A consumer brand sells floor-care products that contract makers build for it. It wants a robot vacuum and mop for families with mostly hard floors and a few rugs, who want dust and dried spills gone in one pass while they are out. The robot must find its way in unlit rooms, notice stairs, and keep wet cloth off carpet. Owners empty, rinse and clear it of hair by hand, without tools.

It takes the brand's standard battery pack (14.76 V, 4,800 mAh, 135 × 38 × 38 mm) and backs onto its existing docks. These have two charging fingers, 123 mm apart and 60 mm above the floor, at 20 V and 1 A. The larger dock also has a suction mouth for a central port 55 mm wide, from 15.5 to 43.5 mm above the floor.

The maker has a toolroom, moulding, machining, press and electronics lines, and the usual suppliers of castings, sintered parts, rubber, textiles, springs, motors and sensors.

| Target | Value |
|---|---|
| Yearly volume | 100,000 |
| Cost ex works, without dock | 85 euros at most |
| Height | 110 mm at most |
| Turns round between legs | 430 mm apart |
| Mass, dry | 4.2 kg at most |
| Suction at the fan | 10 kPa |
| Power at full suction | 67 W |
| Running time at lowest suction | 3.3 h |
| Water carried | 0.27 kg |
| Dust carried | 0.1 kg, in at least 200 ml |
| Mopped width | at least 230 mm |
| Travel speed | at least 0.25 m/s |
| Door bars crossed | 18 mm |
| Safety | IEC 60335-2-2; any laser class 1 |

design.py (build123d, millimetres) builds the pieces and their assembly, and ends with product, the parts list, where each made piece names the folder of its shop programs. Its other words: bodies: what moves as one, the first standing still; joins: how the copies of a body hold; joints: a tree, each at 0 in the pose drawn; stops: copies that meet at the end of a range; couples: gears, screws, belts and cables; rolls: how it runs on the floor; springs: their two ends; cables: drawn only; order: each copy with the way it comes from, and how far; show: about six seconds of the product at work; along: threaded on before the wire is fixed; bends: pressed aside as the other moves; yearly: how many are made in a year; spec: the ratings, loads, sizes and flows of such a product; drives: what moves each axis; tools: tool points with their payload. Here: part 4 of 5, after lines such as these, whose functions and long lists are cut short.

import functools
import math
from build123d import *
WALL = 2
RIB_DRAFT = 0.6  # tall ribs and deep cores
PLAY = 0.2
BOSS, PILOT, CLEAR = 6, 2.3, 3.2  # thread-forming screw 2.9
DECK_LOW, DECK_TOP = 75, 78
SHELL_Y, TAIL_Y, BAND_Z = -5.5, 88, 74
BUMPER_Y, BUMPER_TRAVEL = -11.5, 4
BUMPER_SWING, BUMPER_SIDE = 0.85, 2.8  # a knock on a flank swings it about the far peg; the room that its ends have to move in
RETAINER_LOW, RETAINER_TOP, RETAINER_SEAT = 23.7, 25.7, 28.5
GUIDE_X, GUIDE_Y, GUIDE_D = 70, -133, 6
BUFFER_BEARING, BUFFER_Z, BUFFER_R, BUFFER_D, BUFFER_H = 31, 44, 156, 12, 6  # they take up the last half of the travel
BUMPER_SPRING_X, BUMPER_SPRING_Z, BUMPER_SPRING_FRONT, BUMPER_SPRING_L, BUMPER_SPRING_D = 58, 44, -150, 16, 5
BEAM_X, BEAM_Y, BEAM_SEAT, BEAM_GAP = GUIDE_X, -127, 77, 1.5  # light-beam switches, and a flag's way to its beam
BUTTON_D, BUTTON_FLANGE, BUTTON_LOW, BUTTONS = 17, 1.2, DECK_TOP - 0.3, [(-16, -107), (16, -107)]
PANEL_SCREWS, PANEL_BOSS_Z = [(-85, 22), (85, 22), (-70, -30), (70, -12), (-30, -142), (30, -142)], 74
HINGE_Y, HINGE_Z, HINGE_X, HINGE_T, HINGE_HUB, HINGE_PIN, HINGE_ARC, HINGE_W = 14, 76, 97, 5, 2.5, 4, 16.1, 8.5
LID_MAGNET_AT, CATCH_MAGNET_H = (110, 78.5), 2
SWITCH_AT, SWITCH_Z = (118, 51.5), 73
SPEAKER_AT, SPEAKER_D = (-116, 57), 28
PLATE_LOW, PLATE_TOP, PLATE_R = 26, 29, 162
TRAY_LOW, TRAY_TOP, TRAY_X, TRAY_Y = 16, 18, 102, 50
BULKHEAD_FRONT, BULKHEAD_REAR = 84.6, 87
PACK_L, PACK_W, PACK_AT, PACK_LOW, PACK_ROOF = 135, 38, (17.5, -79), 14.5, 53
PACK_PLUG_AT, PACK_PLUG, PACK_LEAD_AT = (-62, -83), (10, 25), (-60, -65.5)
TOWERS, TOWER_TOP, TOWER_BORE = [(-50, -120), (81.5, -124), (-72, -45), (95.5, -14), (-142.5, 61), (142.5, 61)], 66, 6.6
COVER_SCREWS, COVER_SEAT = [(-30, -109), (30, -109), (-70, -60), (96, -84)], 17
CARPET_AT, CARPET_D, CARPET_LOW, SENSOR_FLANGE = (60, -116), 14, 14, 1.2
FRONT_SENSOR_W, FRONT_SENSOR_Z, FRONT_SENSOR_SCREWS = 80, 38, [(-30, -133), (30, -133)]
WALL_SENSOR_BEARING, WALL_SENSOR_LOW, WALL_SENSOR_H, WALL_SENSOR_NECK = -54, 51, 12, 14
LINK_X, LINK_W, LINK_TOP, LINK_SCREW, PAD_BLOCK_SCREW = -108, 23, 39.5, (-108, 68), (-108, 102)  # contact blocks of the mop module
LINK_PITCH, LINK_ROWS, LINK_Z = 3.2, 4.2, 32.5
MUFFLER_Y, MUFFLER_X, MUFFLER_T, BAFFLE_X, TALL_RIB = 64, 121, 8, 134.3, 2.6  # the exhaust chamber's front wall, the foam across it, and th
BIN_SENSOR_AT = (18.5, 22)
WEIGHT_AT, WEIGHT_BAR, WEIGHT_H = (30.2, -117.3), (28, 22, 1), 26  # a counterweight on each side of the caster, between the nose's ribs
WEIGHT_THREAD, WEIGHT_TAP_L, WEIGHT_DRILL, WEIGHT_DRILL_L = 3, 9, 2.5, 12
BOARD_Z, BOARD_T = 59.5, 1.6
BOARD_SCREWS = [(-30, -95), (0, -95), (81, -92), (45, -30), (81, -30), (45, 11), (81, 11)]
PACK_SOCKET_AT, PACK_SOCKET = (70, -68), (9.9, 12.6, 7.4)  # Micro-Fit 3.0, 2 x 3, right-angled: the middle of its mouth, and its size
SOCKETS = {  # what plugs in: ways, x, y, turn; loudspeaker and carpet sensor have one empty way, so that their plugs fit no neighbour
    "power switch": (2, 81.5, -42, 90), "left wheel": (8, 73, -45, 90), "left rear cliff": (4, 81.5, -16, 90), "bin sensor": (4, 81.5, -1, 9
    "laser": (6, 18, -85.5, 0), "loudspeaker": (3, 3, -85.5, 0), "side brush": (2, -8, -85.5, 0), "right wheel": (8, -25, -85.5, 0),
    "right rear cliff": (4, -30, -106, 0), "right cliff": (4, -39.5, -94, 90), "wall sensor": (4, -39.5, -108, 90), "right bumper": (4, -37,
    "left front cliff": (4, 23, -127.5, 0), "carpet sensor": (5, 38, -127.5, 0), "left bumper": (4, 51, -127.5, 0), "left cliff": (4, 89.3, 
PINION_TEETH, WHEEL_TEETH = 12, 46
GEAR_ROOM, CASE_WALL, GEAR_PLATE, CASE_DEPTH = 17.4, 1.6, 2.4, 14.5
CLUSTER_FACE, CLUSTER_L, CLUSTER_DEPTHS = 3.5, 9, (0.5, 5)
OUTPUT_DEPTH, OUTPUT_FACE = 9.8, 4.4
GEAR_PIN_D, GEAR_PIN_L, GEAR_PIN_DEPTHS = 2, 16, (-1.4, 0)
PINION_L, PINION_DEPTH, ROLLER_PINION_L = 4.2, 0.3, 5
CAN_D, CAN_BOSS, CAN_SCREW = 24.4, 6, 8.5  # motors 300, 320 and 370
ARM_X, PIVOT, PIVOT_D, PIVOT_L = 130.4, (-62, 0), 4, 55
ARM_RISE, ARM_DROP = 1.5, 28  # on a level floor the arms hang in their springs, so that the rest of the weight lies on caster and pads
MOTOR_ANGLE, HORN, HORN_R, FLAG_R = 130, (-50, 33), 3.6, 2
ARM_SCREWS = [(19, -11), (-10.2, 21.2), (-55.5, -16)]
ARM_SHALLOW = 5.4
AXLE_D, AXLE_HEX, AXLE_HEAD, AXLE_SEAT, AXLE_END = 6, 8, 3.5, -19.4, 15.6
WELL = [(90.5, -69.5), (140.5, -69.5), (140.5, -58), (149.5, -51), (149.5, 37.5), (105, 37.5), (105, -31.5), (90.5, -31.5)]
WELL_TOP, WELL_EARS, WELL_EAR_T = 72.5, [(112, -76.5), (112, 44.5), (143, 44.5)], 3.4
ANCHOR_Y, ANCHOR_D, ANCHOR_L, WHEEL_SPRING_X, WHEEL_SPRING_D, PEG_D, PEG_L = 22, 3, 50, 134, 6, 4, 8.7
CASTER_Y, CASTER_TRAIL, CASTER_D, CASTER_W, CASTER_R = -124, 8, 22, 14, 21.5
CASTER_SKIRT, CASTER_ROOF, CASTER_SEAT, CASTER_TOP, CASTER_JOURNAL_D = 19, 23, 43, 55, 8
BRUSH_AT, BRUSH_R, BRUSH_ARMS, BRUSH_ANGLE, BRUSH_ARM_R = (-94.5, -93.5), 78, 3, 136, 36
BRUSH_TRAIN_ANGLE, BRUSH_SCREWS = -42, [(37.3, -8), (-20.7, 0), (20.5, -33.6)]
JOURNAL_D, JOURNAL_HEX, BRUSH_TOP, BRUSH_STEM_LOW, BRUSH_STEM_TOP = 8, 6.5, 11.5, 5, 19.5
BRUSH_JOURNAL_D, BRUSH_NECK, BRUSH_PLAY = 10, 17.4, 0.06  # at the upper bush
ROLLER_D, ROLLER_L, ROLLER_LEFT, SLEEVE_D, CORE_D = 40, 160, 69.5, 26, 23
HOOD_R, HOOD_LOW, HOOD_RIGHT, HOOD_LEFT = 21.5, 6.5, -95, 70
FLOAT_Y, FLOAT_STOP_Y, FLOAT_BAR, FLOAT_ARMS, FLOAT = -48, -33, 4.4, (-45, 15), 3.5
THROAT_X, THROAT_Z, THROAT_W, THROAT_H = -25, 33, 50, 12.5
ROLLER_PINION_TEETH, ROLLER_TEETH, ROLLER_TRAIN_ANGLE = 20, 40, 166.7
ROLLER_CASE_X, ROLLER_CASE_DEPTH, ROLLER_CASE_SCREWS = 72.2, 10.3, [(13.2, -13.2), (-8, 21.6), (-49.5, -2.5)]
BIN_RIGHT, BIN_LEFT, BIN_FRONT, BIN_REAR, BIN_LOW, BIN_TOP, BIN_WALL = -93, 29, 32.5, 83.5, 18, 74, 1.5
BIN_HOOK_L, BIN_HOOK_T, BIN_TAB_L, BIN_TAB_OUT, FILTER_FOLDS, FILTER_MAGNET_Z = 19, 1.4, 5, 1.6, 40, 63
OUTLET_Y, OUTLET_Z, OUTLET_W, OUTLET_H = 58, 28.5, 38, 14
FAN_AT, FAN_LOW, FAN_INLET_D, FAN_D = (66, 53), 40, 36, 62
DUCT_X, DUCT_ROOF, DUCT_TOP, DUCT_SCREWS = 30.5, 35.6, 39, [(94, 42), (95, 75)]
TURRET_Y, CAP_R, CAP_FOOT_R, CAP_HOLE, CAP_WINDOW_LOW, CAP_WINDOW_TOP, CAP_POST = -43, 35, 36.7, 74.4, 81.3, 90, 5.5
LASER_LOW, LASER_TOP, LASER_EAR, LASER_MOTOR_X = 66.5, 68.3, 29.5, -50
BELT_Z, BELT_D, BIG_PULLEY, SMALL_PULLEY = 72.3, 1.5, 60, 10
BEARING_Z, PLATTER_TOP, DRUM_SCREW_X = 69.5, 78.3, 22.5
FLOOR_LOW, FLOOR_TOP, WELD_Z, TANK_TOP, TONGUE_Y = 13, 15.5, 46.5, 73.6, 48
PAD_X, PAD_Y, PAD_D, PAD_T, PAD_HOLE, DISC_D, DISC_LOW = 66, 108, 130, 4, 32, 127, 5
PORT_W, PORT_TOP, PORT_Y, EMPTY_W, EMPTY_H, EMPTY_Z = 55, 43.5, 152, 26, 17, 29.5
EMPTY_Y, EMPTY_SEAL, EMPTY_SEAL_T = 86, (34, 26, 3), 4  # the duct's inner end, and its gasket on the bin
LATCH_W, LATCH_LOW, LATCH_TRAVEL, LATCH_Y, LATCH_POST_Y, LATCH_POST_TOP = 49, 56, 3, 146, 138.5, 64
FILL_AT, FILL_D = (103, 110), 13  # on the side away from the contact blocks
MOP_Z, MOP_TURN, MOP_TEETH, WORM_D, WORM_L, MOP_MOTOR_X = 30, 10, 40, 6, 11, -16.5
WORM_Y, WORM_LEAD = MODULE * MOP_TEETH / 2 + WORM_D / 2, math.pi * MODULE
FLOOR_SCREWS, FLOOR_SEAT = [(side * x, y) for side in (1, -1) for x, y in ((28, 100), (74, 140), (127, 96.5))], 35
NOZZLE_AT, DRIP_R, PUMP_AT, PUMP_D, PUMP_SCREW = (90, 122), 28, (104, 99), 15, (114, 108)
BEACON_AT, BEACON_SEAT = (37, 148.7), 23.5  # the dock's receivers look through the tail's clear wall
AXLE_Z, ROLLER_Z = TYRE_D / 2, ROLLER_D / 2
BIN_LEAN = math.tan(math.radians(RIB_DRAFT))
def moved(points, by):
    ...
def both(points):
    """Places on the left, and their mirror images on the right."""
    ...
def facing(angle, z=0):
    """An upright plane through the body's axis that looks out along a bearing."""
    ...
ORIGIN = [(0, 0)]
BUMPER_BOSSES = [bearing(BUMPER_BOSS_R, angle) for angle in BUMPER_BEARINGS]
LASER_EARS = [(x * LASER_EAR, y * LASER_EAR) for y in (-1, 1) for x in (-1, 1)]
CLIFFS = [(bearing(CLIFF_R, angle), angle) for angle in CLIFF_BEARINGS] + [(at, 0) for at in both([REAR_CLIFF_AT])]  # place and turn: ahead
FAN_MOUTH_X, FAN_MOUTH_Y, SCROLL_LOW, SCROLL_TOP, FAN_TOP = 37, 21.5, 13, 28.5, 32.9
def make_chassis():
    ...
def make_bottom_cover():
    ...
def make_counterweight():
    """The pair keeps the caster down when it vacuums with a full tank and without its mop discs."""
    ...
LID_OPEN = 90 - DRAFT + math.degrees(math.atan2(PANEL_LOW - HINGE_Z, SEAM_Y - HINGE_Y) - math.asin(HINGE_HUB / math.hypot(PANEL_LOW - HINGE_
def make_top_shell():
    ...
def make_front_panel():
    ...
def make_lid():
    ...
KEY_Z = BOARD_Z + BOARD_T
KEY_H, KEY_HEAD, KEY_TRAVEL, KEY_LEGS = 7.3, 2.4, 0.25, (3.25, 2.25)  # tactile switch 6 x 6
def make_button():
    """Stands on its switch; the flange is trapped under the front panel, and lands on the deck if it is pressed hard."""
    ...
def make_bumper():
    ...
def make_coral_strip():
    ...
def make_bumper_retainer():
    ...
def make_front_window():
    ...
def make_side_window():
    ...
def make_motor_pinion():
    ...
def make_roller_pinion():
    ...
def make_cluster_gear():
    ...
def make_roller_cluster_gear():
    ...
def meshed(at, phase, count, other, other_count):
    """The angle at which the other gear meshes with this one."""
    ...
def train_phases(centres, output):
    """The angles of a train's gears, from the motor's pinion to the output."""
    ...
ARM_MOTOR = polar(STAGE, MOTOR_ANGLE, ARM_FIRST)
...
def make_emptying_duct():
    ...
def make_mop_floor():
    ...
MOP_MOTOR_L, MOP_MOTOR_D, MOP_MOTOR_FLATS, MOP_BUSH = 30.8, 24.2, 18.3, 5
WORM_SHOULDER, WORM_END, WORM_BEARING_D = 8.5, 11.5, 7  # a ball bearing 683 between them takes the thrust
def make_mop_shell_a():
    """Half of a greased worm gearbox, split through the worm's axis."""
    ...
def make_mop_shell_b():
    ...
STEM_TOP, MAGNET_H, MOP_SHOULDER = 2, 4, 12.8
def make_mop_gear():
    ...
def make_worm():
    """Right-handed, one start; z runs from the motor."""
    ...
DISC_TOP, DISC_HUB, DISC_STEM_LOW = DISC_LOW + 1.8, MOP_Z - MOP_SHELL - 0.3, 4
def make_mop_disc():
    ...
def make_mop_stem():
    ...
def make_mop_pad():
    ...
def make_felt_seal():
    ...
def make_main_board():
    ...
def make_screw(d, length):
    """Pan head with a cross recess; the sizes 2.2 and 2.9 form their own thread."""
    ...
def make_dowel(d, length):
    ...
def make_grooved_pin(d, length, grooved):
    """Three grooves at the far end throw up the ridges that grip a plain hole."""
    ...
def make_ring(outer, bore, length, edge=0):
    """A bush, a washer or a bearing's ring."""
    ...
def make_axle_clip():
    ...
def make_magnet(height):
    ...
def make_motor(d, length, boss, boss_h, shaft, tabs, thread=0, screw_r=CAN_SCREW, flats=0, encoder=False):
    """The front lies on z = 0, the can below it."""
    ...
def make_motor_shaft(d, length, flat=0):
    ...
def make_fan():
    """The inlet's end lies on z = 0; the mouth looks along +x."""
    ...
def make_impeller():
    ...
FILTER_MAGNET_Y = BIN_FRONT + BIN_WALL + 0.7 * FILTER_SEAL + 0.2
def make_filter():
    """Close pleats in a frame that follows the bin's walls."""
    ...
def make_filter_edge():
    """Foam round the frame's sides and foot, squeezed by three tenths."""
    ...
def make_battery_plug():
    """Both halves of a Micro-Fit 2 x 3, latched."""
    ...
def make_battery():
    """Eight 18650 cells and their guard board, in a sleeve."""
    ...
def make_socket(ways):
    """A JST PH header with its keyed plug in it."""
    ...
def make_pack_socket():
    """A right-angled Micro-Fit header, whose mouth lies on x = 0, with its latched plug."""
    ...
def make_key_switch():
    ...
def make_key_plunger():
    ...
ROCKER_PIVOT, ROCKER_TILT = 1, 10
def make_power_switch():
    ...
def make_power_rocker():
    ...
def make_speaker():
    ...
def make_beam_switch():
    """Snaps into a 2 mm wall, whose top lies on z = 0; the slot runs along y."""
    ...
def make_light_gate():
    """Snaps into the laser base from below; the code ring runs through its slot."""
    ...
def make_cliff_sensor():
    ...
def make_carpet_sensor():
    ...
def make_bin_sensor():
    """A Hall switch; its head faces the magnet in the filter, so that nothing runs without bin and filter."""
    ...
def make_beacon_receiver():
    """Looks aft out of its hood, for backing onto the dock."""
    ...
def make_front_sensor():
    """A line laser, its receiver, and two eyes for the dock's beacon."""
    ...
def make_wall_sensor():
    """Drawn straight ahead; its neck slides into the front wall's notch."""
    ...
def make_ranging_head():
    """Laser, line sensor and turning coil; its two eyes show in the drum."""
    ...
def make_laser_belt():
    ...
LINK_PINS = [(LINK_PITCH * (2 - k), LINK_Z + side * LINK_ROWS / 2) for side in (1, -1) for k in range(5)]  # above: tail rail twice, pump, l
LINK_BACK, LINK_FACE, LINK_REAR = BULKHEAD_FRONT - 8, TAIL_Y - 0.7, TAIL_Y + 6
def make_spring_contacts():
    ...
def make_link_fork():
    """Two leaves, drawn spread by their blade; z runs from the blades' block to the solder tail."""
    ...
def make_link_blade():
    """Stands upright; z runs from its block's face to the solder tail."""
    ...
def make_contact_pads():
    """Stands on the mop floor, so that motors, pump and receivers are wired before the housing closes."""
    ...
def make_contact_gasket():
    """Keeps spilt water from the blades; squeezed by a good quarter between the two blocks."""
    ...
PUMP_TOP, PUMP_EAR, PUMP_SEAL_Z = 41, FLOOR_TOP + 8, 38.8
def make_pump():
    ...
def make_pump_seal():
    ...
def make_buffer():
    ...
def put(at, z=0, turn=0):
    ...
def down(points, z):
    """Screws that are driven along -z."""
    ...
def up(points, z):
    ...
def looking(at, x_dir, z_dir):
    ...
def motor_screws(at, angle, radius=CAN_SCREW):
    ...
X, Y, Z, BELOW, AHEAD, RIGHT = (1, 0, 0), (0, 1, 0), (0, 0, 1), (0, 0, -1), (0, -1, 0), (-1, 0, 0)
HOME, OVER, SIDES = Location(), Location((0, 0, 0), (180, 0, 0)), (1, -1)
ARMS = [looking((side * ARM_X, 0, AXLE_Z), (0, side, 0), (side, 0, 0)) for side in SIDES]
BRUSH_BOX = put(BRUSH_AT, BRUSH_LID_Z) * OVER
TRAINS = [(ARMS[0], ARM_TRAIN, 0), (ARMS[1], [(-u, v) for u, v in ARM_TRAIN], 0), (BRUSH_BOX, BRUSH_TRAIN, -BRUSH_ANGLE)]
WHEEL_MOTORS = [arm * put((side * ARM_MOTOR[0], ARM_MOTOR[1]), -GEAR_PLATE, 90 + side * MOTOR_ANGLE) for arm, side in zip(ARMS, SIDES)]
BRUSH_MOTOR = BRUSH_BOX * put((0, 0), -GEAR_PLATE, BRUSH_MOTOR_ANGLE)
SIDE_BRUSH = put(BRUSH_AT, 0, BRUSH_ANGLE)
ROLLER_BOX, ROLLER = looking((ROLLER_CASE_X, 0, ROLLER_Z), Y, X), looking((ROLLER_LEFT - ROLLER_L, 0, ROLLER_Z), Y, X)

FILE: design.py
ROLLER_CAN = ROLLER_BOX * put(ROLLER_MOTOR, -ROLLER_CASE_FLOOR, ROLLER_TRAIN_ANGLE + 90)
CLUSTER_PHASE = meshed((0, 0), 0, ROLLER_TEETH, ROLLER_CLUSTER, ROLLER_PINION_TEETH)
PINION_PHASE = meshed(ROLLER_CLUSTER, CLUSTER_PHASE, WHEEL_TEETH, ROLLER_MOTOR, PINION_TEETH)
CASTER, TURRET, FAN = put((0, CASTER_Y)), put((0, TURRET_Y)), put(FAN_AT, FAN_LOW)
CASTER_AXLE = looking((0, CASTER_Y + CASTER_TRAIL, CASTER_D / 2), Y, X)
LASER_CAN = put((LASER_MOTOR_X, TURRET_Y), LASER_LOW, 90)
MOPS = [put((side * PAD_X, PAD_Y), 0, -side * MOP_TURN) for side in SIDES]
WORMS = [place * looking((0, WORM_Y, 0), AHEAD, X) for place in MOP_PLACES]
MOP_CANS = [worm * put((0, 0), MOP_MOTOR_X) for worm in WORMS]
KEYS, SWITCH = down(BUTTONS, KEY_Z), put(SWITCH_AT, SWITCH_Z)
BUFFERS = [facing(side * BUFFER_BEARING, BUFFER_Z).offset(BUFFER_R - (BUFFER_Z - PLATE_TOP) * BIN_LEAN).location * Location((0, 0, 0), (-RIB_DRAFT, 0, 0)) for side in SIDES]
LATCH_POST, WASHER_T, HOOK_T = (0, LATCH_POST_Y), 0.8, DISC_LOW - PAD_T


def stage(k, depth):
    """The places of one stage in the three like trains: left wheel, right wheel, side brush."""
    return [box * put(centres[k], depth, train_phases(centres, output)[k]) for box, centres, output in TRAINS]


def on_arms(points, depth):
    return [arm * put((side * u, v), depth) for arm, side in zip(ARMS, SIDES) for u, v in points]


def across(x, y, z):
    """Pins that lie along x, one in each wheel housing."""
    return [looking((side * x, y, z), Y, (side, 0, 0)) for side in SIDES]


if __name__ == "__main__":
    big_screw, small_screw, long_screw, motor_screw, tiny_screw = make_screw(2.9, 9.5), make_screw(2.2, 6.5), make_screw(2.2, 9.5), make_screw(2.5, 5), make_screw(2, 4)
    deep_screw, brush_screw, weight_screw, counterweight = make_screw(2.9, 13), make_screw(2, 5), make_screw(WEIGHT_THREAD, 10), make_counterweight()
    motor_pinion, cluster_gear, wheel_gear, gear_pin, button = make_motor_pinion(), make_cluster_gear(), make_wheel_gear(), make_dowel(GEAR_PIN_D, GEAR_PIN_L), make_button()
    wheel_motor, pinion_shaft = make_motor(CAN_D, 30.8, CAN_BOSS, 1.2, 2, 4.6, 2.5, encoder=True), make_motor_shaft(2, 7, PINION_L)
    hub, tyre, axle, clip, wheel_bush = make_wheel_hub(), make_tyre(), make_wheel_axle(), make_axle_clip(), make_ring(10, AXLE_D + 0.04, BUSH_L, 0.3)
    pivot_pin, anchor_pin, wheel_spring, bumper_spring = make_dowel(PIVOT_D, PIVOT_L), make_grooved_pin(ANCHOR_D, ANCHOR_L, 10), make_wheel_spring(), make_bumper_spring()
    tuft, bristle_row, beam_switch, cliff_sensor, key_switch, key_plunger = make_bristle_tuft(), make_bristle_row(), make_beam_switch(), make_cliff_sensor(), make_key_switch(), make_key_plunger()
    shell_a, shell_b, mop_gear, worm, mop_bush, magnet = make_mop_shell_a(), make_mop_shell_b(), make_mop_gear(), make_worm(), make_ring(14, 10, MOP_BUSH, 0.3), make_magnet(MAGNET_H)
    catch_magnet, buffer, receiver, worm_inner, worm_outer = make_magnet(CATCH_MAGNET_H), make_buffer(), make_beacon_receiver(), make_ring(4.3, 3, 3), make_ring(WORM_BEARING_D, 4.4, 3, 0.3)
    mop_motor, mop_shaft = make_motor(MOP_MOTOR_D, MOP_MOTOR_L, 8, 2, 2.3, 3.5, flats=MOP_MOTOR_FLATS), make_motor_shaft(2.3, 10)
    mop_disc, mop_stem, mop_pad, hook_ring, felt_seal = make_mop_disc(), make_mop_stem(), make_mop_pad(), make_ring(DISC_D - 4, 2 * DRIP_R + 8, HOOK_T), make_felt_seal()
    bezel, contact, sockets = make_contact_bezel(), make_charging_contact(), {ways: make_socket(ways) for ways in (2, 3, 4, 5, 6, 8, 10)}
    link_fork, link_blade = make_link_fork(), make_link_blade()
    socket_places = lambda size: [put((x, y), KEY_Z, turn) for ways, x, y, turn in SOCKETS.values() if ways == size]
    assembly = Compound(children=[
        HOME * make_chassis(),  # Chassis-1
        HOME * make_bottom_cover(),  # Bottom cover-1
        *[place * big_screw for place in up(COVER_SCREWS, COVER_SEAT - WALL)],  # Cover screw
        *[place * counterweight for place in down(both([WEIGHT_AT]), PLATE_TOP)],  # Counterweight
        *[place * weight_screw for place in up(both([WEIGHT_AT]), PLATE_LOW)],  # Counterweight screw
        HOME * make_top_shell(),  # Top shell-1
        *[place * big_screw for place in up(TOWERS, TOWER_TOP - WALL)],  # Shell screw
        HOME * make_front_panel(),  # Front panel-1

        *[place * small_screw for place in up(PANEL_SCREWS, PANEL_BOSS_Z - WALL)],  # Panel screw
        HOME * make_lid(),  # Lid-1
        *[place * catch_magnet for place in down(both([LID_MAGNET_AT]), DECK_TOP + PLAY)],  # Lid magnet
        *[place * catch_magnet for place in up(both([LID_MAGNET_AT]), DECK_TOP)],  # Deck magnet
        *[put(at) * button for at in BUTTONS],  # Button
        SWITCH * make_power_switch(),  # Power switch-1
        SWITCH * make_power_rocker(),  # Power rocker-1
        put(SPEAKER_AT, DECK_LOW) * make_speaker(),  # Loudspeaker-1
        HOME * make_bumper(),  # Bumper-1
        HOME * make_coral_strip(),  # Coral strip-1
        HOME * make_bumper_retainer(),  # Bumper retainer-1
        *[place * small_screw for place in up(BUMPER_BOSSES, RETAINER_SEAT - WALL)],  # Bumper screw
        HOME * make_front_window(),  # Front window-1
        HOME * make_side_window(),  # Side window-1
        *[looking((side * BUMPER_SPRING_X, BUMPER_SPRING_FRONT, BUMPER_SPRING_Z), X, Y) * bumper_spring for side in SIDES],  # Bumper spring
        *[place * beam_switch for place in down(both([(BEAM_X, BEAM_Y)]), BEAM_SEAT)],  # Bumper switch
        *[place * buffer for place in BUFFERS],  # Bumper buffer
        HOME * make_left_wheel_housing(),  # Left wheel housing-1
        HOME * make_right_wheel_housing(),  # Right wheel housing-1
        *[place * big_screw for place in down(both(WELL_EARS), PLATE_TOP + WELL_EAR_T)],  # Wheel housing screw
        *[place * beam_switch for place in down(both([DROP_SWITCH]), WELL_TOP + WALL)],  # Drop switch
        *[place * pivot_pin for place in across(WELL[0][0] - WALL - 0.5, PIVOT[0], AXLE_Z + PIVOT[1])],  # Pivot pin
        *[place * anchor_pin for place in across(WELL[5][0] - WALL - 1, ANCHOR_Y, AXLE_Z + HORN[1])],  # Anchor pin
        *[looking((side * WHEEL_SPRING_X, HOOK_FRONT, AXLE_Z + HORN[1]), Z, Y) * wheel_spring for side in SIDES],  # Wheel spring
        ARMS[0] * make_left_gear_plate(),  # Left gear plate-1
        ARMS[1] * make_right_gear_plate(),  # Right gear plate-1
        ARMS[0] * make_left_gear_case(),  # Left gear case-1
        ARMS[1] * make_right_gear_case(),  # Right gear case-1
        *[place * small_screw for place in on_arms(ARM_SCREWS, ARM_SHALLOW + CASE_WALL)],  # Gear case screw
        *[place * wheel_motor for place in WHEEL_MOTORS],  # Wheel motor
        *[place * pinion_shaft for place in stage(0, -GEAR_PLATE)[:2]],  # Wheel motor shaft
        *[place * motor_screw for place in on_arms(motor_screws(ARM_MOTOR, MOTOR_ANGLE + 90), 0)],  # Wheel motor screw
        *[place * motor_pinion for place in stage(0, PINION_DEPTH)],  # Motor pinion
        *[place * cluster_gear for place in stage(1, CLUSTER_DEPTHS[0]) + stage(2, CLUSTER_DEPTHS[1])],  # Cluster gear
        *[place * gear_pin for place in stage(1, GEAR_PIN_DEPTHS[0]) + stage(2, GEAR_PIN_DEPTHS[1])],  # Gear pin
        *[place * wheel_gear for place in stage(3, OUTPUT_DEPTH)[:2]],  # Wheel gear
        *[arm * put((0, 0), z) * wheel_bush for arm in ARMS for z in (-BUSH_L, -BUSH_SPAN)],  # Wheel bush
        *[place * axle for place in ARMS],  # Wheel axle
        *[place * clip for place in on_arms(ORIGIN, CLIP_Z)],  # Axle clip
        *[place * hub for place in on_arms(ORIGIN, WHEEL_Z)],  # Wheel hub
        *[place * tyre for place in on_arms(ORIGIN, WHEEL_Z)],  # Tyre
        CASTER * make_caster_fork(),  # Caster fork-1
        CASTER_AXLE * make_caster_wheel(),  # Caster wheel-1
        CASTER_AXLE * put((0, 0), -10) * make_grooved_pin(CASTER_PIN_D, 20, 2.8),  # Caster pin-1
        CASTER * put((0, 0), CASTER_TOP + PLAY) * make_caster_stem(),  # Caster stem-1
        BRUSH_BOX * make_brush_case(),  # Brush case-1
        BRUSH_BOX * make_brush_lid(),  # Brush lid-1
        *[BRUSH_BOX * place * long_screw for place in up(BRUSH_EARS, -GEAR_PLATE)],  # Brush lid screw
        *[place * long_screw for place in up(moved(BRUSH_SCREWS[:2], BRUSH_AT), PLATE_LOW)],  # Brush case screw
        BRUSH_MOTOR * make_motor(CAN_D, 18.3, CAN_BOSS, 1.2, 2, 2.5, 2),  # Brush motor-1
        stage(0, -GEAR_PLATE)[2] * pinion_shaft,  # Brush motor shaft-1
        *[BRUSH_BOX * place * brush_screw for place in down(motor_screws((0, 0), BRUSH_MOTOR_ANGLE), 0)],  # Brush motor screw
        BRUSH_BOX * put((0, 0), BRUSH_NOSE - BRUSH_BUSHES[1]) * make_ring(12, JOURNAL_D, BRUSH_BUSHES[1], 0.3),  # Brush bush-1
        BRUSH_BOX * put((0, 0), CASE_DEPTH) * make_ring(14, BRUSH_JOURNAL_D, BRUSH_BUSHES[0], 0.3),  # Upper brush bush-1
        stage(3, OUTPUT_DEPTH)[2] * make_brush_gear(),  # Brush gear-1
        SIDE_BRUSH * make_side_brush(),  # Side brush-1
        *[SIDE_BRUSH * put((0, 0), 0, 360 * k / BRUSH_ARMS) * tuft for k in range(BRUSH_ARMS)],  # Bristle tuft
        SIDE_BRUSH * put((0, 0), BRUSH_STEM_LOW) * make_brush_stem(),  # Brush stem-1
        SIDE_BRUSH * put((0, 0), BRUSH_STEM_TOP) * magnet,  # Brush magnet-1
        HOME * make_roller_hood(),  # Roller hood-1
        ROLLER_BOX * make_roller_gear_case(),  # Roller gear case-1
        ROLLER_BOX * put((0, 0), ROLLER_CASE_DEPTH) * make_roller_gear_cover(),  # Roller gear cover-1
        *[ROLLER_BOX * place * small_screw for place in down(ROLLER_CASE_SCREWS, ROLLER_CASE_DEPTH + 1)],  # Roller cover screw
        ROLLER_CAN * make_motor(27.7, 37.8, 10, 2, 2.3, 5, 2.5, 8),  # Roller motor-1
        ROLLER_BOX * put(ROLLER_MOTOR, -ROLLER_CASE_FLOOR, PINION_PHASE) * make_motor_shaft(2.3, 12, ROLLER_PINION_L),  # Roller motor shaft-1
        *[ROLLER_BOX * place * motor_screw for place in down(motor_screws(ROLLER_MOTOR, ROLLER_TRAIN_ANGLE + 90, 8), 0)],  # Roller motor screw
        ROLLER_BOX * put(ROLLER_MOTOR, 4.7, PINION_PHASE) * make_roller_pinion(),  # Roller pinion-1
        ROLLER_BOX * put(ROLLER_CLUSTER, CLUSTER_L + 0.6, CLUSTER_PHASE) * OVER * make_roller_cluster_gear(),  # Roller cluster gear-1
        ROLLER_BOX * put(ROLLER_CLUSTER, -1.5) * make_dowel(GEAR_PIN_D, 14),  # Roller gear pin-1
        ROLLER_BOX * make_roller_gear(),  # Roller gear-1
        ROLLER_BOX * put((0, 0), ROLLER_PIN_LOW) * make_dowel(ROLLER_PIN_D, ROLLER_PIN_L),  # Roller cover pin-1
        ROLLER_BOX * put((0, 0), -4) * make_ring(12, JOURNAL_D, 4, 0.3),  # Roller bush-1
        ROLLER * make_roller_core(),  # Roller core-1
        ROLLER * make_roller_blades(),  # Roller blades-1
        *[ROLLER * put((0, 0), 0, turn) * bristle_row for turn in (0, 180)],  # Bristle row
        ROLLER * make_ring(19, 10.3, 6, 0.3),  # Roller bearing outer ring-1
        ROLLER * make_ring(10.2, 6, 6, 0.3),  # Roller bearing inner ring-1
        ROLLER * make_roller_cap(),  # Roller cap-1
        HOME * make_roller_guard(),  # Roller guard-1
        looking((ROLLER_LEFT - ROLLER_L / 2, GUARD_MOUTH, HOOD_LOW - LIP_H / 2), X, AHEAD) * make_guard_lip(),  # Guard lip-1
        looking((THROAT_X, HOOD_OUT, THROAT_Z), X, Y) * make_bellows(),  # Bellows-1
        HOME * make_bin(),  # Bin-1
        HOME * make_bin_lid(),  # Bin lid-1
        HOME * make_filter(),  # Filter-1
        HOME * make_filter_edge(),  # Filter edge-1
        looking((BIN_SENSOR_AT[0], FILTER_MAGNET_Y, FILTER_MAGNET_Z), X, Y) * catch_magnet,  # Filter magnet-1
        put(BIN_SENSOR_AT) * make_bin_sensor(),  # Bin sensor-1
        put(BIN_SENSOR_AT, DECK_LOW - 9.4) * small_screw,  # Bin sensor screw-1
        put(BIN_AT, BIN_LID_LOW - LID_GASKET_T) * make_bin_gasket(),  # Bin gasket-1
        FLAP_PLANE.location * make_emptying_flap(),  # Emptying flap-1
        HOME * make_fan_duct(),  # Fan duct-1
        *[place * big_screw for place in down(DUCT_SCREWS, PLATE_LOW + WALL)],  # Duct screw
        looking((DUCT_X + (OUTLET_Z - TRAY_TOP) * BIN_LEAN, OUTLET_Y, OUTLET_Z), Y, (-1, 0, BIN_LEAN)) * make_outlet_gasket(),  # Outlet gasket-1
        FAN * make_fan_seat(),  # Fan seat-1
        FAN * make_fan(),  # Fan-1
        FAN * make_impeller(),  # Impeller-1
        FAN * put((0, 0), FAN_TOP) * make_fan_pad(),  # Fan pad-1
        looking((MUFFLER_X, (MUFFLER_Y + BULKHEAD_FRONT + TALL_RIB / 2) / 2, (TRAY_TOP + DECK_LOW) / 2), Y, X) * make_exhaust_foam(),  # Exhaust foam-1
        TURRET * make_turret_cap(),  # Turret cap-1
        TURRET * make_laser_base(),  # Laser base-1
        *[TURRET * place * deep_screw for place in down(LASER_EARS, LASER_TOP + WALL)],  # Turret screw
        TURRET * put((0, 0), BEARING_Z) * make_ring(23.8, 20, 7, 0.3),  # Laser bearing inner ring-1
        TURRET * put((0, 0), BEARING_Z) * make_ring(32, 23.9, 7, 0.3),  # Laser bearing outer ring-1
        TURRET * put((0, 0), BEARING_Z + 1.5) * make_ring(16, 5, 5),  # Fixed coil-1
        TURRET * put(GATE_AT) * make_light_gate(),  # Laser light gate-1
        TURRET * make_laser_platter(),  # Laser platter-1
        TURRET * make_ranging_head(),  # Ranging head-1
        TURRET * make_laser_drum(),  # Laser drum-1
        *[TURRET * place * long_screw for place in up(DRUM_SCREWS, BEARING_Z + 7)],  # Drum screw
        LASER_CAN * make_motor(CAN_D, 12.3, CAN_BOSS, 1.2, 2, 2.5, 2),  # Laser motor-1
        put((LASER_MOTOR_X, TURRET_Y), LASER_LOW) * make_motor_shaft(2, 8, PULLEY_L),  # Laser motor shaft-1
        *[LASER_CAN * place * tiny_screw for place in down(motor_screws((0, 0), 0), LASER_TOP - LASER_LOW)],  # Laser motor screw
        put((LASER_MOTOR_X, TURRET_Y), BELT_Z) * make_laser_pulley(),  # Laser pulley-1
        TURRET * put((0, 0), BELT_Z) * make_laser_belt(),  # Laser belt-1
        put((0, 0), BOARD_Z) * make_main_board(),  # Main board-1
        *[place * small_screw for place in down(BOARD_SCREWS, KEY_Z)],  # Board screw
        *[place * key_switch for place in KEYS],  # Key switch
        *[place * key_plunger for place in KEYS],  # Key plunger
        *[place * sockets[2] for place in socket_places(2)],  # Two-way socket
        *[place * sockets[3] for place in socket_places(3)],  # Three-way socket
        *[place * sockets[4] for place in socket_places(4)],  # Four-way socket
        *[place * sockets[5] for place in socket_places(5)],  # Five-way socket
        *[place * sockets[6] for place in socket_places(6)],  # Six-way socket
        *[place * sockets[8] for place in socket_places(8)],  # Eight-way socket
        *[place * sockets[10] for place in socket_places(10)],  # Ten-way socket
        put(PACK_SOCKET_AT, KEY_Z) * make_pack_socket(),  # Battery socket-1
        put(PACK_AT, PACK_LOW) * make_battery(),  # Battery-1
        put(PACK_PLUG_AT, PACK_LOW) * make_battery_plug(),  # Battery plug-1
        *[put(at, 0, turn) * cliff_sensor for at, turn in CLIFFS],  # Cliff sensor
        put(CARPET_AT) * make_carpet_sensor(),  # Carpet sensor-1
        HOME * make_front_sensor(),  # Front sensor-1
        *[place * big_screw for place in down(FRONT_SENSOR_SCREWS, FRONT_SENSOR_Z + WALL)],  # Front sensor screw
        put((0, 0), 0, WALL_SENSOR_BEARING) * make_wall_sensor(),  # Wall sensor-1
        put((LINK_X, 0)) * make_spring_contacts(),  # Spring contacts-1
        *[looking((LINK_X + x, LINK_FACE, z), X, AHEAD) * link_fork for x, z in LINK_PINS],  # Sprung contact
        put(LINK_SCREW, PLATE_LOW + WALL) * big_screw,  # Contact block screw-1
        HOME * make_mop_floor(),  # Mop floor-1
        HOME * make_mop_housing(),  # Mop housing-1
        *[place * big_screw for place in up(FLOOR_SCREWS, FLOOR_SEAT - WALL)],  # Mop floor screw
        HOME * make_tank(),  # Tank-1
        put(FILL_AT, TANK_TOP - 2.2) * make_fill_plug(),  # Fill plug-1
        HOME * make_emptying_duct(),  # Emptying duct-1
        looking((0, EMPTY_Y, EMPTY_Z + 0.5), X, AHEAD) * make_emptying_gasket(),  # Emptying gasket-1
        put((LINK_X, 0)) * make_contact_pads(),  # Contact pads-1
        put(PAD_BLOCK_SCREW, PUMP_EAR + WALL) * big_screw,  # Pad block screw-1
        looking((LINK_X, LINK_FACE, LINK_Z), X, AHEAD) * make_contact_gasket(),  # Contact gasket-1
        *[put(at) * receiver for at in both([BEACON_AT])],  # Beacon receiver
        *[place * small_screw for place in down(both([BEACON_AT]), BEACON_SEAT + 1.6)],  # Receiver screw
        *[looking((LINK_X + x, LINK_FACE, z), X, Y) * link_blade for x, z in LINK_PINS],  # Flat contact
        HOME * make_latch(),  # Latch-1
        put(LATCH_POST, LATCH_LOW - LATCH_TRAVEL) * make_latch_spring(),  # Latch spring-1
        put(LATCH_POST, LATCH_POST_TOP) * make_ring(9, CLEAR, WASHER_T),  # Latch washer-1
        put(LATCH_POST, LATCH_POST_TOP + WASHER_T) * big_screw,  # Latch screw-1
        *[plane.location * bezel for plane in CONTACT_PLANES],  # Contact bezel
        *[plane.offset(BEZEL_T).location * contact for plane in CONTACT_PLANES],  # Charging contact
        put(PUMP_AT) * make_pump(),  # Pump-1
        put(PUMP_AT, PUMP_SEAL_Z) * make_pump_seal(),  # Pump seal-1
        put(PUMP_SCREW, PUMP_EAR + WALL) * big_screw,  # Pump screw-1
        *[place * shell_a for place in MOP_PLACES],  # Mop shell A
        *[place * shell_b for place in MOP_PLACES],  # Mop shell B
        *[place * deep_screw for place in down(MOP_SCREWS, MOP_Z + WALL)],  # Mop drive screw
        *[place * mop_motor for place in MOP_CANS],  # Mop motor
        *[place * mop_shaft for place in MOP_CANS],  # Mop motor shaft
        *[place * worm for place in WORMS],  # Worm
        *[place * put((0, 0), WORM_SHOULDER) * worm_inner for place in WORMS],  # Worm bearing inner ring
        *[place * put((0, 0), WORM_SHOULDER) * worm_outer for place in WORMS],  # Worm bearing outer ring
        *[mop * put((0, 0), MOP_Z + z) * mop_bush for mop in MOPS for z in (-2 * MOP_BUSH, MOP_BUSH)],  # Mop bush
        *[mop * put((0, 0), MOP_Z) * mop_gear for mop in MOPS],  # Mop gear
        *[mop * put((0, 0), MOP_Z + STEM_TOP) * magnet for mop in MOPS],  # Mop magnet
        *[mop * put((0, 0), FLOOR_TOP) * felt_seal for mop in MOPS],  # Felt seal
        *[mop * put((0, 0), DISC_STEM_LOW) * mop_stem for mop in MOPS],  # Mop stem
        *[mop * mop_disc for mop in MOPS],  # Mop disc
        *[mop * put((0, 0), PAD_T) * hook_ring for mop in MOPS],  # Hook-and-loop ring
        *[mop * mop_pad for mop in MOPS],  # Mop pad
    ])


# ---------------------------------------------------------------- The product
GREY, TOP_GREY, BLACK, CORAL, WHITE, GLOSS = "#4c4b4b plastic", "#6e6b6a plastic", "#222224 plastic", "#ef8c6e plastic", "#ecebe4 plastic", "#101114 plastic"
BLUE = "#5b93ab clear plastic"

MADE = {  # material, finish: pieces
    ("PC-ABS", BLACK): ["Chassis", "Left wheel housing", "Right wheel housing", "Roller hood", "Roller gear case", "Roller gear cover", "Roller guard", "Laser base", "Laser platter"],
    ("ABS", BLACK): ["Bottom cover", "Bumper retainer", "Brush case", "Brush lid", "Bin lid", "Fan duct"],
    ("ABS", GREY): ["Top shell", "Bumper"],
    ("ABS", TOP_GREY): ["Front panel", "Turret cap", "Button"],
    ("PC-ABS", TOP_GREY): ["Lid"],
    ("ABS", CORAL): ["Laser drum"],
    ("ABS", BLUE): ["Tank", "Mop housing", "Mop floor", "Emptying duct", "Latch", "Contact bezel", "Mop disc"],
    ("ABS", "clear plastic"): ["Bin"],
    ("PC", GLOSS): ["Front window", "Side window"],
    ("PA6-GF30", BLACK): ["Left gear plate", "Right gear plate", "Left gear case", "Right gear case", "Wheel hub", "Caster fork", "Roller core"],
    ("PA6", WHITE): ["Cluster gear", "Roller cluster gear"],
    ("acetal (POM)", WHITE): ["Motor pinion", "Roller pinion", "Wheel gear", "Brush gear", "Roller gear", "Mop gear", "Caster wheel", "Roller cap", "Laser pulley"],
    ("acetal (POM)", BLACK): ["Mop shell A", "Mop shell B"],
    ("TPU", "#2a2a2c rubber"): ["Tyre"],
    ("TPU", "#3c3d40 rubber"): ["Side brush"],
    ("TPE", CORAL): ["Coral strip", "Roller blades"],
    ("rubber EPDM", "#2a2a2c rubber"): ["Bellows", "Emptying flap", "Guard lip"],
    ("silicone", "#8b8d90 rubber"): ["Fan seat", "Fill plug"],
    ("foam", "black foam"): ["Bin gasket", "Outlet gasket", "Fan pad", "Exhaust foam", "Emptying gasket", "Contact gasket"],
    ("felt", "grey felt"): ["Felt seal"],
    ("fabric", "#5f8fa3 fabric"): ["Mop pad"],
    ("cold-heading steel C10C", "zinc steel"): ["Wheel axle", "Caster stem"],
    ("mild steel S235", "zinc steel"): ["Counterweight"],
    ("stainless steel 420", "stainless steel"): ["Mop stem", "Brush stem"],
    ("spring steel", "zinc steel"): ["Wheel spring", "Bumper spring"],
    ("stainless steel 304", "stainless steel"): ["Latch spring"],
    ("brass C360", "brass"): ["Worm"],
    ("brass C260", "nickel"): ["Charging contact"],
    ("FR4", "green"): ["Main board"]}
STANDARD = {
    "TAPPING 2.9x9.5": ["Cover screw", "Shell screw", "Wheel housing screw", "Duct screw", "Front sensor screw", "Contact block screw", "Mop floor screw", "Latch screw", "Pump screw", "Pad block screw"],
    "TAPPING 2.9x13": ["Turret screw", "Mop drive screw"],
    "TAPPING 2.2x6.5": ["Panel screw", "Bumper screw", "Gear case screw", "Roller cover screw", "Board screw", "Bin sensor screw", "Receiver screw"],
    "TAPPING 2.2x9.5": ["Brush lid screw", "Brush case screw", "Drum screw"],
    "ISO7045 M3x10": ["Counterweight screw"], "ISO7045 M2.5x5": ["Wheel motor screw", "Roller motor screw"], "ISO7045 M2x5": ["Brush motor screw"], "ISO7045 M2x4": ["Laser motor screw"],  # each with a locking patch
    "ISO2338 2x16": ["Gear pin"], "ISO2338 2x14": ["Roller gear pin"], "ISO2338 3x12": ["Roller cover pin"], "ISO2338 4x55": ["Pivot pin"],
    "DIN6799 5": ["Axle clip"], "MAGNET 6x4": ["Mop magnet", "Brush magnet"], "MAGNET 6x2": ["Lid magnet", "Deck magnet", "Filter magnet"],
    "BEARING 683": ["Worm bearing inner ring", "Worm bearing outer ring"],
    "BEARING 626": ["Roller bearing inner ring", "Roller bearing outer ring"], "BEARING 6804": ["Laser bearing inner ring", "Laser bearing outer ring"]}


def bought(name, material, finish, grams, **more):
    return {"bought": name, "material": material, "finish": finish, "grams": grams, **more}


def motor_pieces(piece, name, grams, thread=0, radius=CAN_SCREW):
    tapped = [{"male": False, "d": thread, "pitch": {2: 0.4, 2.5: 0.45}[thread], "from": [x, 0, 0], "to": [x, 0, -3.5]} for x in (-radius, radius) if thread]
    return {piece: bought(name, "steel", "zinc steel", grams, threads=tapped), piece + " shaft": bought(name, "steel", "steel", 0.3)}


FAN_NAME = "brushless suction motor with fan, 14.4 V 45 W, 35000 rpm, 10 kPa, with driver"
KEY_NAME, ROCKER_NAME = "tactile switch 6 x 6 x 7.3, through-hole, square head, 1.6 N", "rectangular rocker switch 21 x 15, cut-out 19.2 x 13, 1-pole, 6 A"
RANGER_NAME = "laser triangulation ranging kit 5 V 1 W, class 1, with coil pair and light link"
SPRUNG_NAME, FLAT_NAME = "blind-mate blade socket with sprung forks, 10 ways, 24 V 3 A, 4.5 mm of wipe, 10000 cycles", "blind-mate blade header, 10 ways, 24 V 3 A, blades 0.6 x 2"
PUMP_NAME, BEAM_NAME = "twin-outlet peristaltic micro pump 14.4 V 0.8 W, 3 ml a minute, with push-in inlet", "snap-in slotted optical switch 3.3 V, with 3-way socket"
FILTER_NAME = "washable mini-pleat filter EPA 10, 48 x 54 x 13, 210 cm2 of media, with mesh pre-screen and foam edge"
BRONZE = "sintered bronze SINT-A50, oil-soaked"
SOCKET_NAMES = {2: "Two-way socket", 3: "Three-way socket", 4: "Four-way socket", 5: "Five-way socket", 6: "Six-way socket", 8: "Eight-way socket", 10: "Ten-way socket"}
UNITS = {
    **motor_pieces("Wheel motor", "brushed DC motor 370, 14.4 V, 6500 rpm, 5 mN m, with Hall encoder", 58, 2.5),
    **motor_pieces("Brush motor", "brushed DC motor 320, 14.4 V, 8400 rpm, 1.2 mN m", 30, 2),
    **motor_pieces("Roller motor", "brushed DC motor 385, 14.4 V, 9000 rpm, 8 mN m", 75, 2.5, 8),
    **motor_pieces("Laser motor", "brushed DC motor 300, 5 V, 2400 rpm, 0.6 mN m", 22, 2),
    **motor_pieces("Mop motor", "flat brushed DC motor 290, 14.4 V, 7200 rpm, 8.5 mN m", 48),
    "Fan": bought(FAN_NAME, "PBT", BLACK, 185), "Impeller": bought(FAN_NAME, "PBT", "grey plastic", 15),
    "Pump": bought(PUMP_NAME, "POM", WHITE, 18), "Pump seal": bought(PUMP_NAME, "rubber EPDM", "black rubber", 0.01),
    "Battery": bought("lithium-ion pack 4S2P 18650, 14.76 V 4800 mAh, with protection board and thermistor", "lithium-ion cells", "#2f62b5 plastic", 410),
    "Filter": bought(FILTER_NAME, "polyester in a PP frame", WHITE, 14), "Filter edge": bought(FILTER_NAME, "foam", "black foam", 0.2),
    "Battery plug": bought("wire-to-wire connector Micro-Fit 3.0, 6 ways, latching, 7 A a pin", "pa66", WHITE, 3.2),
    "Battery socket": bought("right-angled header and plug Micro-Fit 3.0, 6 ways, latching, 7 A a pin", "pa66", BLACK, 2.4),
    "Ranging head": bought(RANGER_NAME, "PC", BLACK, 24), "Fixed coil": bought("induction coil 16 x 5, 5 V 1.5 W, with oscillator and data receiver", "copper", "copper", 5),
    "Front sensor": bought("line laser obstacle module 5 V 1 W, class 1, with two infrared receivers", "PC", BLACK, 30),
    "Wall sensor": bought("infrared distance sensor 3.3 V", "PC", BLACK, 4), "Cliff sensor": bought("snap-in infrared reflex sensor 3.3 V", "PC", GLOSS, 1.5),
    "Carpet sensor": bought("snap-in ultrasonic floor sensor 300 kHz, 5 V, with driver", "PC", BLACK, 5),
    "Bin sensor": bought("Hall switch 3.3 V, 3 mT, on its bracket", "PC", BLACK, 0.5), "Beacon receiver": bought("infrared receiver 38 kHz, 3.3 V, in its hood", "PC", BLACK, 1),
    "Bumper switch": bought(BEAM_NAME, "PC", BLACK, 1), "Drop switch": bought(BEAM_NAME, "PC", BLACK, 1), "Laser light gate": bought("snap-in miniature slotted optical switch 3.3 V", "PC", BLACK, 0.3),
    "Bumper buffer": bought("self-adhesive rubber buffer 12 x 6, 65 Shore A", "rubber", "black rubber", 0.65),
    "Key switch": bought(KEY_NAME, "pa6", "black plastic", 0.25), "Key plunger": bought(KEY_NAME, "pom", "grey plastic", 0.055),
    "Power switch": bought(ROCKER_NAME, "pa66", "black plastic", 2.8), "Power rocker": bought(ROCKER_NAME, "pa66", "black plastic", 0.9),
    "Loudspeaker": bought("mylar loudspeaker 28 mm, 8 ohm, 1 W", "zinc steel", "zinc steel", 5.5),
    "Spring contacts": bought(SPRUNG_NAME, "PA6", BLACK, 5), "Sprung contact": bought(SPRUNG_NAME, "phosphor bronze", "brass", 0.15),
    "Contact pads": bought(FLAT_NAME, "PA6", BLACK, 4.2), "Flat contact": bought(FLAT_NAME, "brass", "brass", 0.25),
    **{name: bought(f"JST PH header and plug, {ways} ways, 2 A", "pa66", WHITE, 0.12 * ways) for ways, name in SOCKET_NAMES.items()},
    "Wheel bush": bought("sintered bronze bush 6 x 10 x 6", BRONZE, "bronze", 2), "Brush bush": bought("sintered bronze bush 8 x 12 x 4", BRONZE, "bronze", 1.6),
    "Upper brush bush": bought("sintered bronze bush 10 x 14 x 5", BRONZE, "bronze", 2.4),
    "Roller bush": bought("sintered bronze bush 8 x 12 x 4", BRONZE, "bronze", 1.6), "Mop bush": bought("sintered bronze bush 10 x 14 x 5", BRONZE, "bronze", 2.4),
    "Laser belt": bought("round drive belt 1.5 mm, endless, 210 long", "polyurethane", "black rubber", 0.45, flexible=True),
    "Anchor pin": bought("grooved pin 3 x 50, grooved at one end, steel", "mild steel", "zinc steel", 2.8), "Caster pin": bought("grooved pin 3 x 20, grooved at one end, steel", "mild steel", "zinc steel", 1.1),
    "Latch washer": bought("large or penny washer ISO7093 M3, 9 x 0.8, zinc steel", "steel", "zinc steel", 0.35),
    "Bristle tuft": bought("nylon bristle bundle, filament 0.2", "nylon bristle", "#2b2c30 plastic", 0.3, flexible=True),
    "Bristle row": bought("nylon strip brush, filament 0.15", "nylon bristle", "#2b2c30 plastic", 2, flexible=True),
    "Hook-and-loop ring": bought("hook-and-loop ring 123 x 64, hook half self-adhesive, loop half sewn on", "nylon fabric", "grey fabric", 4)}


def nth(k, *names):
    return [f"{name}-{k}" for name in names]


def each(name, last, first=1):
    return [f"{name}-{k}" for k in range(first, last + 1)]


def share(name, k, count):
    """The copies that belong to the k-th of two like units."""
    return each(name, k * count, (k - 1) * count + 1)


def socket(use):
    """The copy into which a lead plugs."""
    ways = SOCKETS[use][0]
    return f"{SOCKET_NAMES[ways]}-{[name for name, (size, *_) in SOCKETS.items() if size == ways].index(use) + 1}"


def hinge(name, on, place, axis, **more):
    return {"name": name, "type": "hinge", "on": on, "moves": name, "at": list(place.position), "axis": axis, **more}


def slide(name, on, at, axis, travel, **more):
    return {"name": name, "type": "slide", "on": on, "moves": name, "at": at, "axis": axis, "range": [0, travel], **more}


def step(copies, way=Z, travel=40, **more):
    return {"put": [copies] if isinstance(copies, str) else copies, "from": way, "travel": travel, **more}


def route(copies, *moves):
    return {"put": [copies] if isinstance(copies, str) else copies, "path": list(moves)}


def group(name, first, *steps):
    return {"group": name, "steps": [{"put": [first] if isinstance(first, str) else first}, *steps]}


HANDS = [(1, "left", 1), (2, "right", -1)]
TRAIN_NAMES = [("left wheel", "left arm", X, "Wheel gear-1", "Wheel motor shaft-1"), ("right wheel", "right arm", X, "Wheel gear-2", "Wheel motor shaft-2"), ("side brush", "frame", Z, "Brush gear-1", "Brush motor shaft-1")]
STAGE_RATIO = WHEEL_TEETH / PINION_TEETH
SPRUNG_CONTACTS, FLAT_CONTACTS = each("Sprung contact", len(LINK_PINS)), each("Flat contact", len(LINK_PINS))

bodies = {
    "frame": ["Chassis-1"],
    "bumper": nth(1, "Bumper", "Coral strip", "Bumper retainer", "Front window", "Side window") + each("Bumper screw", 6),
    "lid": ["Lid-1", *each("Lid magnet", 2)], "power rocker": ["Power rocker-1"], "fan": ["Impeller-1"], "latch": ["Latch-1"],
    "bin": nth(1, "Bin", "Bin lid", "Bin gasket", "Filter", "Filter edge", "Filter magnet", "Emptying flap"),
    "caster": nth(1, "Caster fork", "Caster pin", "Caster stem"), "caster wheel": ["Caster wheel-1"],
    "side brush": nth(1, "Side brush", "Brush gear", "Brush stem", "Brush magnet") + each("Bristle tuft", BRUSH_ARMS),
    "roller head": nth(1, "Roller hood", "Roller gear case", "Roller gear cover", "Roller motor", "Roller gear pin", "Roller cover pin", "Roller bush", "Roller cap", "Roller bearing inner ring", "Roller guard", "Guard lip", "Bellows")
    + each("Roller cover screw", 3) + each("Roller motor screw", 2),
    "roller": nth(1, "Roller core", "Roller blades", "Roller bearing outer ring", "Roller gear") + each("Bristle row", 2),
    "roller cluster": ["Roller cluster gear-1"], "roller rotor": nth(1, "Roller motor shaft", "Roller pinion"),
    "laser": nth(1, "Laser platter", "Laser drum", "Ranging head", "Laser bearing outer ring") + each("Drum screw", 2), "laser rotor": nth(1, "Laser motor shaft", "Laser pulley"),
    "mop module": nth(1, "Mop floor", "Mop housing", "Tank", "Fill plug", "Emptying duct", "Emptying gasket", "Contact pads", "Contact gasket", "Pad block screw", "Latch spring", "Latch washer", "Latch screw", "Pump", "Pump seal", "Pump screw")
    + each("Mop floor screw", 6) + each("Mop drive screw", 6) + each("Mop bush", 4) + FLAT_CONTACTS
    + [copy for k in (1, 2) for copy in nth(k, "Contact bezel", "Charging contact", "Mop shell A", "Mop shell B", "Mop motor", "Worm bearing outer ring", "Felt seal", "Beacon receiver", "Receiver screw")]}
joints = [
    # a knock ahead drives the bumper straight back; one on a flank swings it about the far peg, which is half a flag's way back and this turn
    {"name": "bumper", "type": "turn-slide", "on": "frame", "moves": "bumper", "at": [0, GUIDE_Y, BUMPER_SPRING_Z], "axis": Y, "about": Z,
     "range": {"slide": [0, BUMPER_TRAVEL], "turn": [-BUMPER_SWING, BUMPER_SWING]}, "after": {"bumper.slide": round(GUIDE_X * math.tan(math.radians(BUMPER_SWING)), 2)}},
    hinge("lid", "frame", put((0, HINGE_Y), HINGE_Z), X, range=[0, LID_OPEN], holds_by="hand"),  # two pairs of magnets keep it shut, and its weight open just past upright
    hinge("power rocker", "frame", SWITCH * put((0, 0), ROCKER_PIVOT), Y, range=[0, 2 * ROCKER_TILT]),
    slide("bin", "frame", [*BIN_AT, BIN_TOP], Z, 62, comes_out=True, holds_by="hand", after={"lid": LID_OPEN}),
    hinge("fan", "frame", FAN, Z),
    hinge("caster", "frame", CASTER * put((0, 0), CASTER_SEAT), Z), hinge("caster wheel", "caster", CASTER_AXLE, X),
    hinge("roller head", "frame", put((sum(FLOAT_ARMS) / 2, FLOAT_Y), ROLLER_Z), X, range=[-FLOAT, FLOAT], holds_by="load", lifted=True),  # its weight lays it on the floor, which moves it
    hinge("roller", "roller head", ROLLER, X), hinge("roller cluster", "roller head", ROLLER_BOX * put(ROLLER_CLUSTER), X), hinge("roller rotor", "roller head", ROLLER_CAN, X),
    hinge("laser", "frame", TURRET * put((0, 0), BEARING_Z), Z), hinge("laser rotor", "frame", LASER_CAN, Z),
    slide("mop module", "frame", [0, TAIL_Y, FLOOR_TOP], Y, 80, comes_out=True, after={"latch": LATCH_TRAVEL}),
    slide("latch", "mop module", [*LATCH_POST, LATCH_POST_TOP], BELOW, LATCH_TRAVEL)]
couples = [
    {"follows": "roller cluster", "drive": "roller", "ratio": -ROLLER_TEETH / ROLLER_PINION_TEETH, "between": ["Roller cluster gear-1", "Roller gear-1"]},
    {"follows": "roller rotor", "drive": "roller cluster", "ratio": -STAGE_RATIO, "between": ["Roller pinion-1", "Roller cluster gear-1"]},
    {"follows": "laser rotor", "drive": "laser", "between": ["Laser pulley-1", "Laser platter-1"], "belt": "Laser belt-1"}]
stops = [
    {"joint": "bumper.slide", "at": 0, "between": ["Bumper retainer-1", "Chassis-1"]}, {"joint": "bumper.slide", "at": BUMPER_TRAVEL, "between": ["Bumper retainer-1", "Chassis-1"]},
    {"joint": "lid", "at": 0, "between": ["Lid-1", "Top shell-1"]}, {"joint": "lid", "at": LID_OPEN, "between": ["Lid-1", "Front panel-1"]},
    {"joint": "roller head", "at": FLOAT, "between": ["Roller hood-1", "Chassis-1"]}, {"joint": "roller head", "at": -FLOAT, "between": ["Roller hood-1", "Bottom cover-1"]},
    {"joint": "latch", "at": 0, "between": ["Latch-1", "Latch washer-1"]}, {"joint": "latch", "at": LATCH_TRAVEL, "between": ["Latch-1", "Tank-1"]}]
# Rated torque is the motor's times the ratio, less a tenth for each spur stage or belt; the greased worms, with a lead angle of 6.7 degrees, pass on 45 %
drives = [
    {"joint": "roller", "by": ["Roller motor-1", "Roller motor shaft-1"], "rated": 0.05, "peak": 0.33, "speed": 6000},
    {"joint": "side brush", "by": ["Brush motor-1", "Brush motor shaft-1"], "rated": 0.04, "peak": 0.2, "speed": 900},
    {"joint": "laser", "by": ["Laser motor-1", "Laser motor shaft-1"], "rated": 0.003, "peak": 0.015, "speed": 1800},
    {"joint": "fan", "by": ["Fan-1", "Impeller-1"], "rated": 0.01, "peak": 0.02, "speed": 210000}]
springs = [{"copy": "Latch spring-1", "from": ["mop module", [*LATCH_POST, LATCH_LOW - LATCH_TRAVEL]], "to": ["latch", [*LATCH_POST, LATCH_POST_TOP - WALL]]}]
# Welds are ultrasonic, and drawn with their ridges melted down
joins = [[a + "-1", b + "-1", how] for a, b, how in (
    ("Front window", "Bumper", "weld"), ("Side window", "Bumper", "weld"), ("Power switch", "Top shell", "snap"), ("Loudspeaker", "Top shell", "glue"),
    ("Caster pin", "Caster fork", "press"), ("Caster stem", "Caster fork", "press"), ("Brush bush", "Brush case", "press"), ("Upper brush bush", "Brush case", "press"), ("Brush magnet", "Brush gear", "press"), ("Brush stem", "Brush magnet", "magnet"), ("Side brush", "Brush stem", "overmould"), ("Carpet sensor", "Chassis", "snap"),
    ("Roller gear case", "Roller hood", "weld"), ("Roller bush", "Roller gear case", "press"), ("Roller pinion", "Roller motor shaft", "press"), ("Roller cover pin", "Roller gear cover", "press"),
    ("Roller blades", "Roller core", "overmould"), ("Roller bearing outer ring", "Roller core", "press"), ("Roller bearing inner ring", "Roller cap", "press"),
    ("Roller guard", "Roller hood", "snap"), ("Guard lip", "Roller guard", "glue"), ("Bellows", "Roller hood", "glue"),
    ("Bin lid", "Bin", "snap"), ("Bin gasket", "Bin lid", "glue"), ("Fan duct", "Chassis", "glue"), ("Emptying flap", "Bin", "glue"), ("Outlet gasket", "Fan duct", "glue"), ("Fan seat", "Fan duct", "press"), ("Fan", "Fan seat", "press"), ("Fan pad", "Fan", "glue"), ("Exhaust foam", "Chassis", "press"),
    ("Filter magnet", "Filter", "glue"), ("Emptying gasket", "Emptying duct", "glue"), ("Contact gasket", "Contact pads", "glue"), ("Battery socket", "Main board", "solder"), ("Laser light gate", "Laser base", "snap"),
    ("Laser bearing inner ring", "Laser base", "press"), ("Laser bearing outer ring", "Laser platter", "press"), ("Fixed coil", "Laser base", "glue"), ("Laser pulley", "Laser motor shaft", "press"),
    ("Tank", "Mop housing", "weld"), ("Fill plug", "Tank", "press"), ("Emptying duct", "Mop housing", "glue"))]
joins += [[tuft, "Side brush-1", "overmould"] for tuft in each("Bristle tuft", BRUSH_ARMS)] + [[socket(use), "Main board-1", "solder"] for use in SOCKETS]
joins += [[sensor, "Chassis-1", "snap"] for sensor in each("Cliff sensor", len(CLIFFS))]
joins += [[pin, block, "press"] for block, pins in (("Spring contacts-1", SPRUNG_CONTACTS), ("Contact pads-1", FLAT_CONTACTS)) for pin in pins]
for k, (name, on, axis, output, shaft) in enumerate(TRAIN_NAMES):
    chain = [(name + " rotor", f"Motor pinion-{k + 1}"), (name + " first gear", f"Cluster gear-{k + 1}"), (name + " second gear", f"Cluster gear-{k + 4}"), (name, output)]
    bodies.update({body: [gear] for body, gear in chain[1:3]} | {chain[0][0]: [chain[0][1], shaft]})
    joints += [hinge(body, on, stage(j, 0)[k], axis) for j, (body, gear) in enumerate(chain)]
    couples += [{"follows": fast, "drive": slow, "ratio": -STAGE_RATIO, "between": [small, large]} for (fast, small), (slow, large) in zip(chain[-2::-1], chain[::-1])]
    joins.append([chain[0][1], shaft, "press"])
for k, hand, side in HANDS:
    plate, case, housing = nth(1, *[f"{hand.title()} {piece}" for piece in ("gear plate", "gear case", "wheel housing")])
    arm, wheel, mop, key = (f"{hand} {part}" for part in ("arm", "wheel", "mop", "button"))
    bodies[arm] = [plate, case] + nth(k, "Wheel motor") + share("Wheel bush", k, 2) + share("Gear case screw", k, 3) + share("Wheel motor screw", k, 2) + [f"Gear pin-{k}", f"Gear pin-{k + 3}"]
    bodies[wheel] = nth(k, "Wheel axle", "Wheel hub", "Tyre", "Axle clip", "Wheel gear")
    bodies[mop] = nth(k, "Mop gear", "Mop magnet", "Mop stem", "Mop disc", "Hook-and-loop ring", "Mop pad")
    bodies[mop + " rotor"], bodies[key] = nth(k, "Worm", "Mop motor shaft", "Worm bearing inner ring"), nth(3 - k, "Button", "Key plunger")
    joints.insert(0, hinge(arm, "frame", on_arms([PIVOT], 0)[k - 1], RIGHT, range=[-ARM_RISE, ARM_DROP], lifted=True))
    joints += [hinge(mop, "mop module", MOPS[k - 1] * put((0, 0), MOP_Z), Z), hinge(mop + " rotor", "mop module", WORMS[k - 1], list(Plane(WORMS[k - 1]).z_dir)),
               slide(key, "frame", [*BUTTONS[2 - k], KEY_Z + KEY_H], BELOW, KEY_TRAVEL)]
    couples.append({"follows": mop + " rotor", "drive": mop, "ratio": side * MOP_TEETH, "between": nth(k, "Worm", "Mop gear")})
    stops += [{"joint": arm, "at": angle, "between": [plate, housing]} for angle in (-ARM_RISE, ARM_DROP)]
    drives += [{"joint": wheel, "by": nth(k, "Wheel motor", "Wheel motor shaft"), "rated": 0.2, "peak": 0.9, "speed": 480},
               {"joint": mop, "by": nth(k, "Mop motor", "Mop motor shaft"), "rated": 0.15, "peak": 0.5, "speed": 1080}]
    springs += [{"copy": f"Wheel spring-{k}", "from": [arm, [side * WHEEL_SPRING_X, HOOK_FRONT, AXLE_Z + HORN[1]]], "to": ["frame", [side * WHEEL_SPRING_X, HOOK_REAR, AXLE_Z + HORN[1]]]},
                {"copy": f"Bumper spring-{k}", "from": ["bumper", [side * BUMPER_SPRING_X, BUMPER_SPRING_FRONT, BUMPER_SPRING_Z]], "to": ["frame", [side * BUMPER_SPRING_X, BUMPER_SPRING_FRONT + BUMPER_SPRING_L, BUMPER_SPRING_Z]]}]
    joins += [[f"{a}-{k}", f"{b}-{k}", how] for a, b, how in (
        ("Tyre", "Wheel hub", "overmould"), ("Wheel hub", "Wheel axle", "press"), ("Wheel gear", "Wheel axle", "press"), ("Worm", "Mop motor shaft", "press"), ("Worm bearing inner ring", "Worm", "press"),
        ("Mop magnet", "Mop gear", "press"), ("Mop stem", "Mop magnet", "magnet"), ("Mop disc", "Mop stem", "overmould"), ("Hook-and-loop ring", "Mop disc", "glue"), ("Hook-and-loop ring", "Mop pad", "sew"), ("Charging contact", "Contact bezel", "glue"))]
    joins += [[f"{a}-{k}", b, how] for a, b, how in (
        ("Anchor pin", housing, "press"), ("Drop switch", housing, "snap"), ("Bumper switch", "Top shell-1", "snap"),
        ("Key switch", "Main board-1", "solder"), ("Bristle row", "Roller blades-1", "snap"), ("Contact bezel", "Tank-1", "glue"),
        ("Lid magnet", "Lid-1", "glue"), ("Deck magnet", "Top shell-1", "glue"), ("Bumper buffer", "Chassis-1", "glue"))]
    joins += [[bush, plate, "press"] for bush in share("Wheel bush", k, 2)] + [[bush, f"Mop shell {half}-{k}", "press"] for bush, half in zip(share("Mop bush", k, 2), "AB"[::side])]


def wheel_module(k, hand, side):
    out, inward = (side, 0, 0), (-side, 0, 0)
    plate, case, housing = nth(1, *[f"{hand.title()} {piece}" for piece in ("gear plate", "gear case", "wheel housing")])
    return [group(hand + " wheel", f"Wheel hub-{k}", step(f"Tyre-{k}", out, 25), step(f"Wheel axle-{k}", inward)),
            group(hand + " arm", plate, *map(step, share("Wheel bush", k, 2), (out, inward)), step(nth(k, "Wheel motor", "Wheel motor shaft"), inward, 50), step(share("Wheel motor screw", k, 2), out), step(f"Motor pinion-{k}", out),
                  step(f"@{hand} wheel", inward, 60), step(f"Axle clip-{k}", (0, -side, 0) if side > 0 else BELOW, 12), step([f"Gear pin-{k}", f"Gear pin-{k + 3}"], out), step(f"Cluster gear-{k}", out), step(f"Cluster gear-{k + 3}", out),
                  step(f"Wheel gear-{k}", out), step(case, out), step(share("Gear case screw", k, 3), out), step(f"Wheel spring-{k}", out)),
            group(hand + " wheel module", housing, step(f"Drop switch-{k}"), step(f"@{hand} arm", BELOW, 80), step(f"Pivot pin-{k}", out, 70), step(f"Anchor pin-{k}", out, 60))]
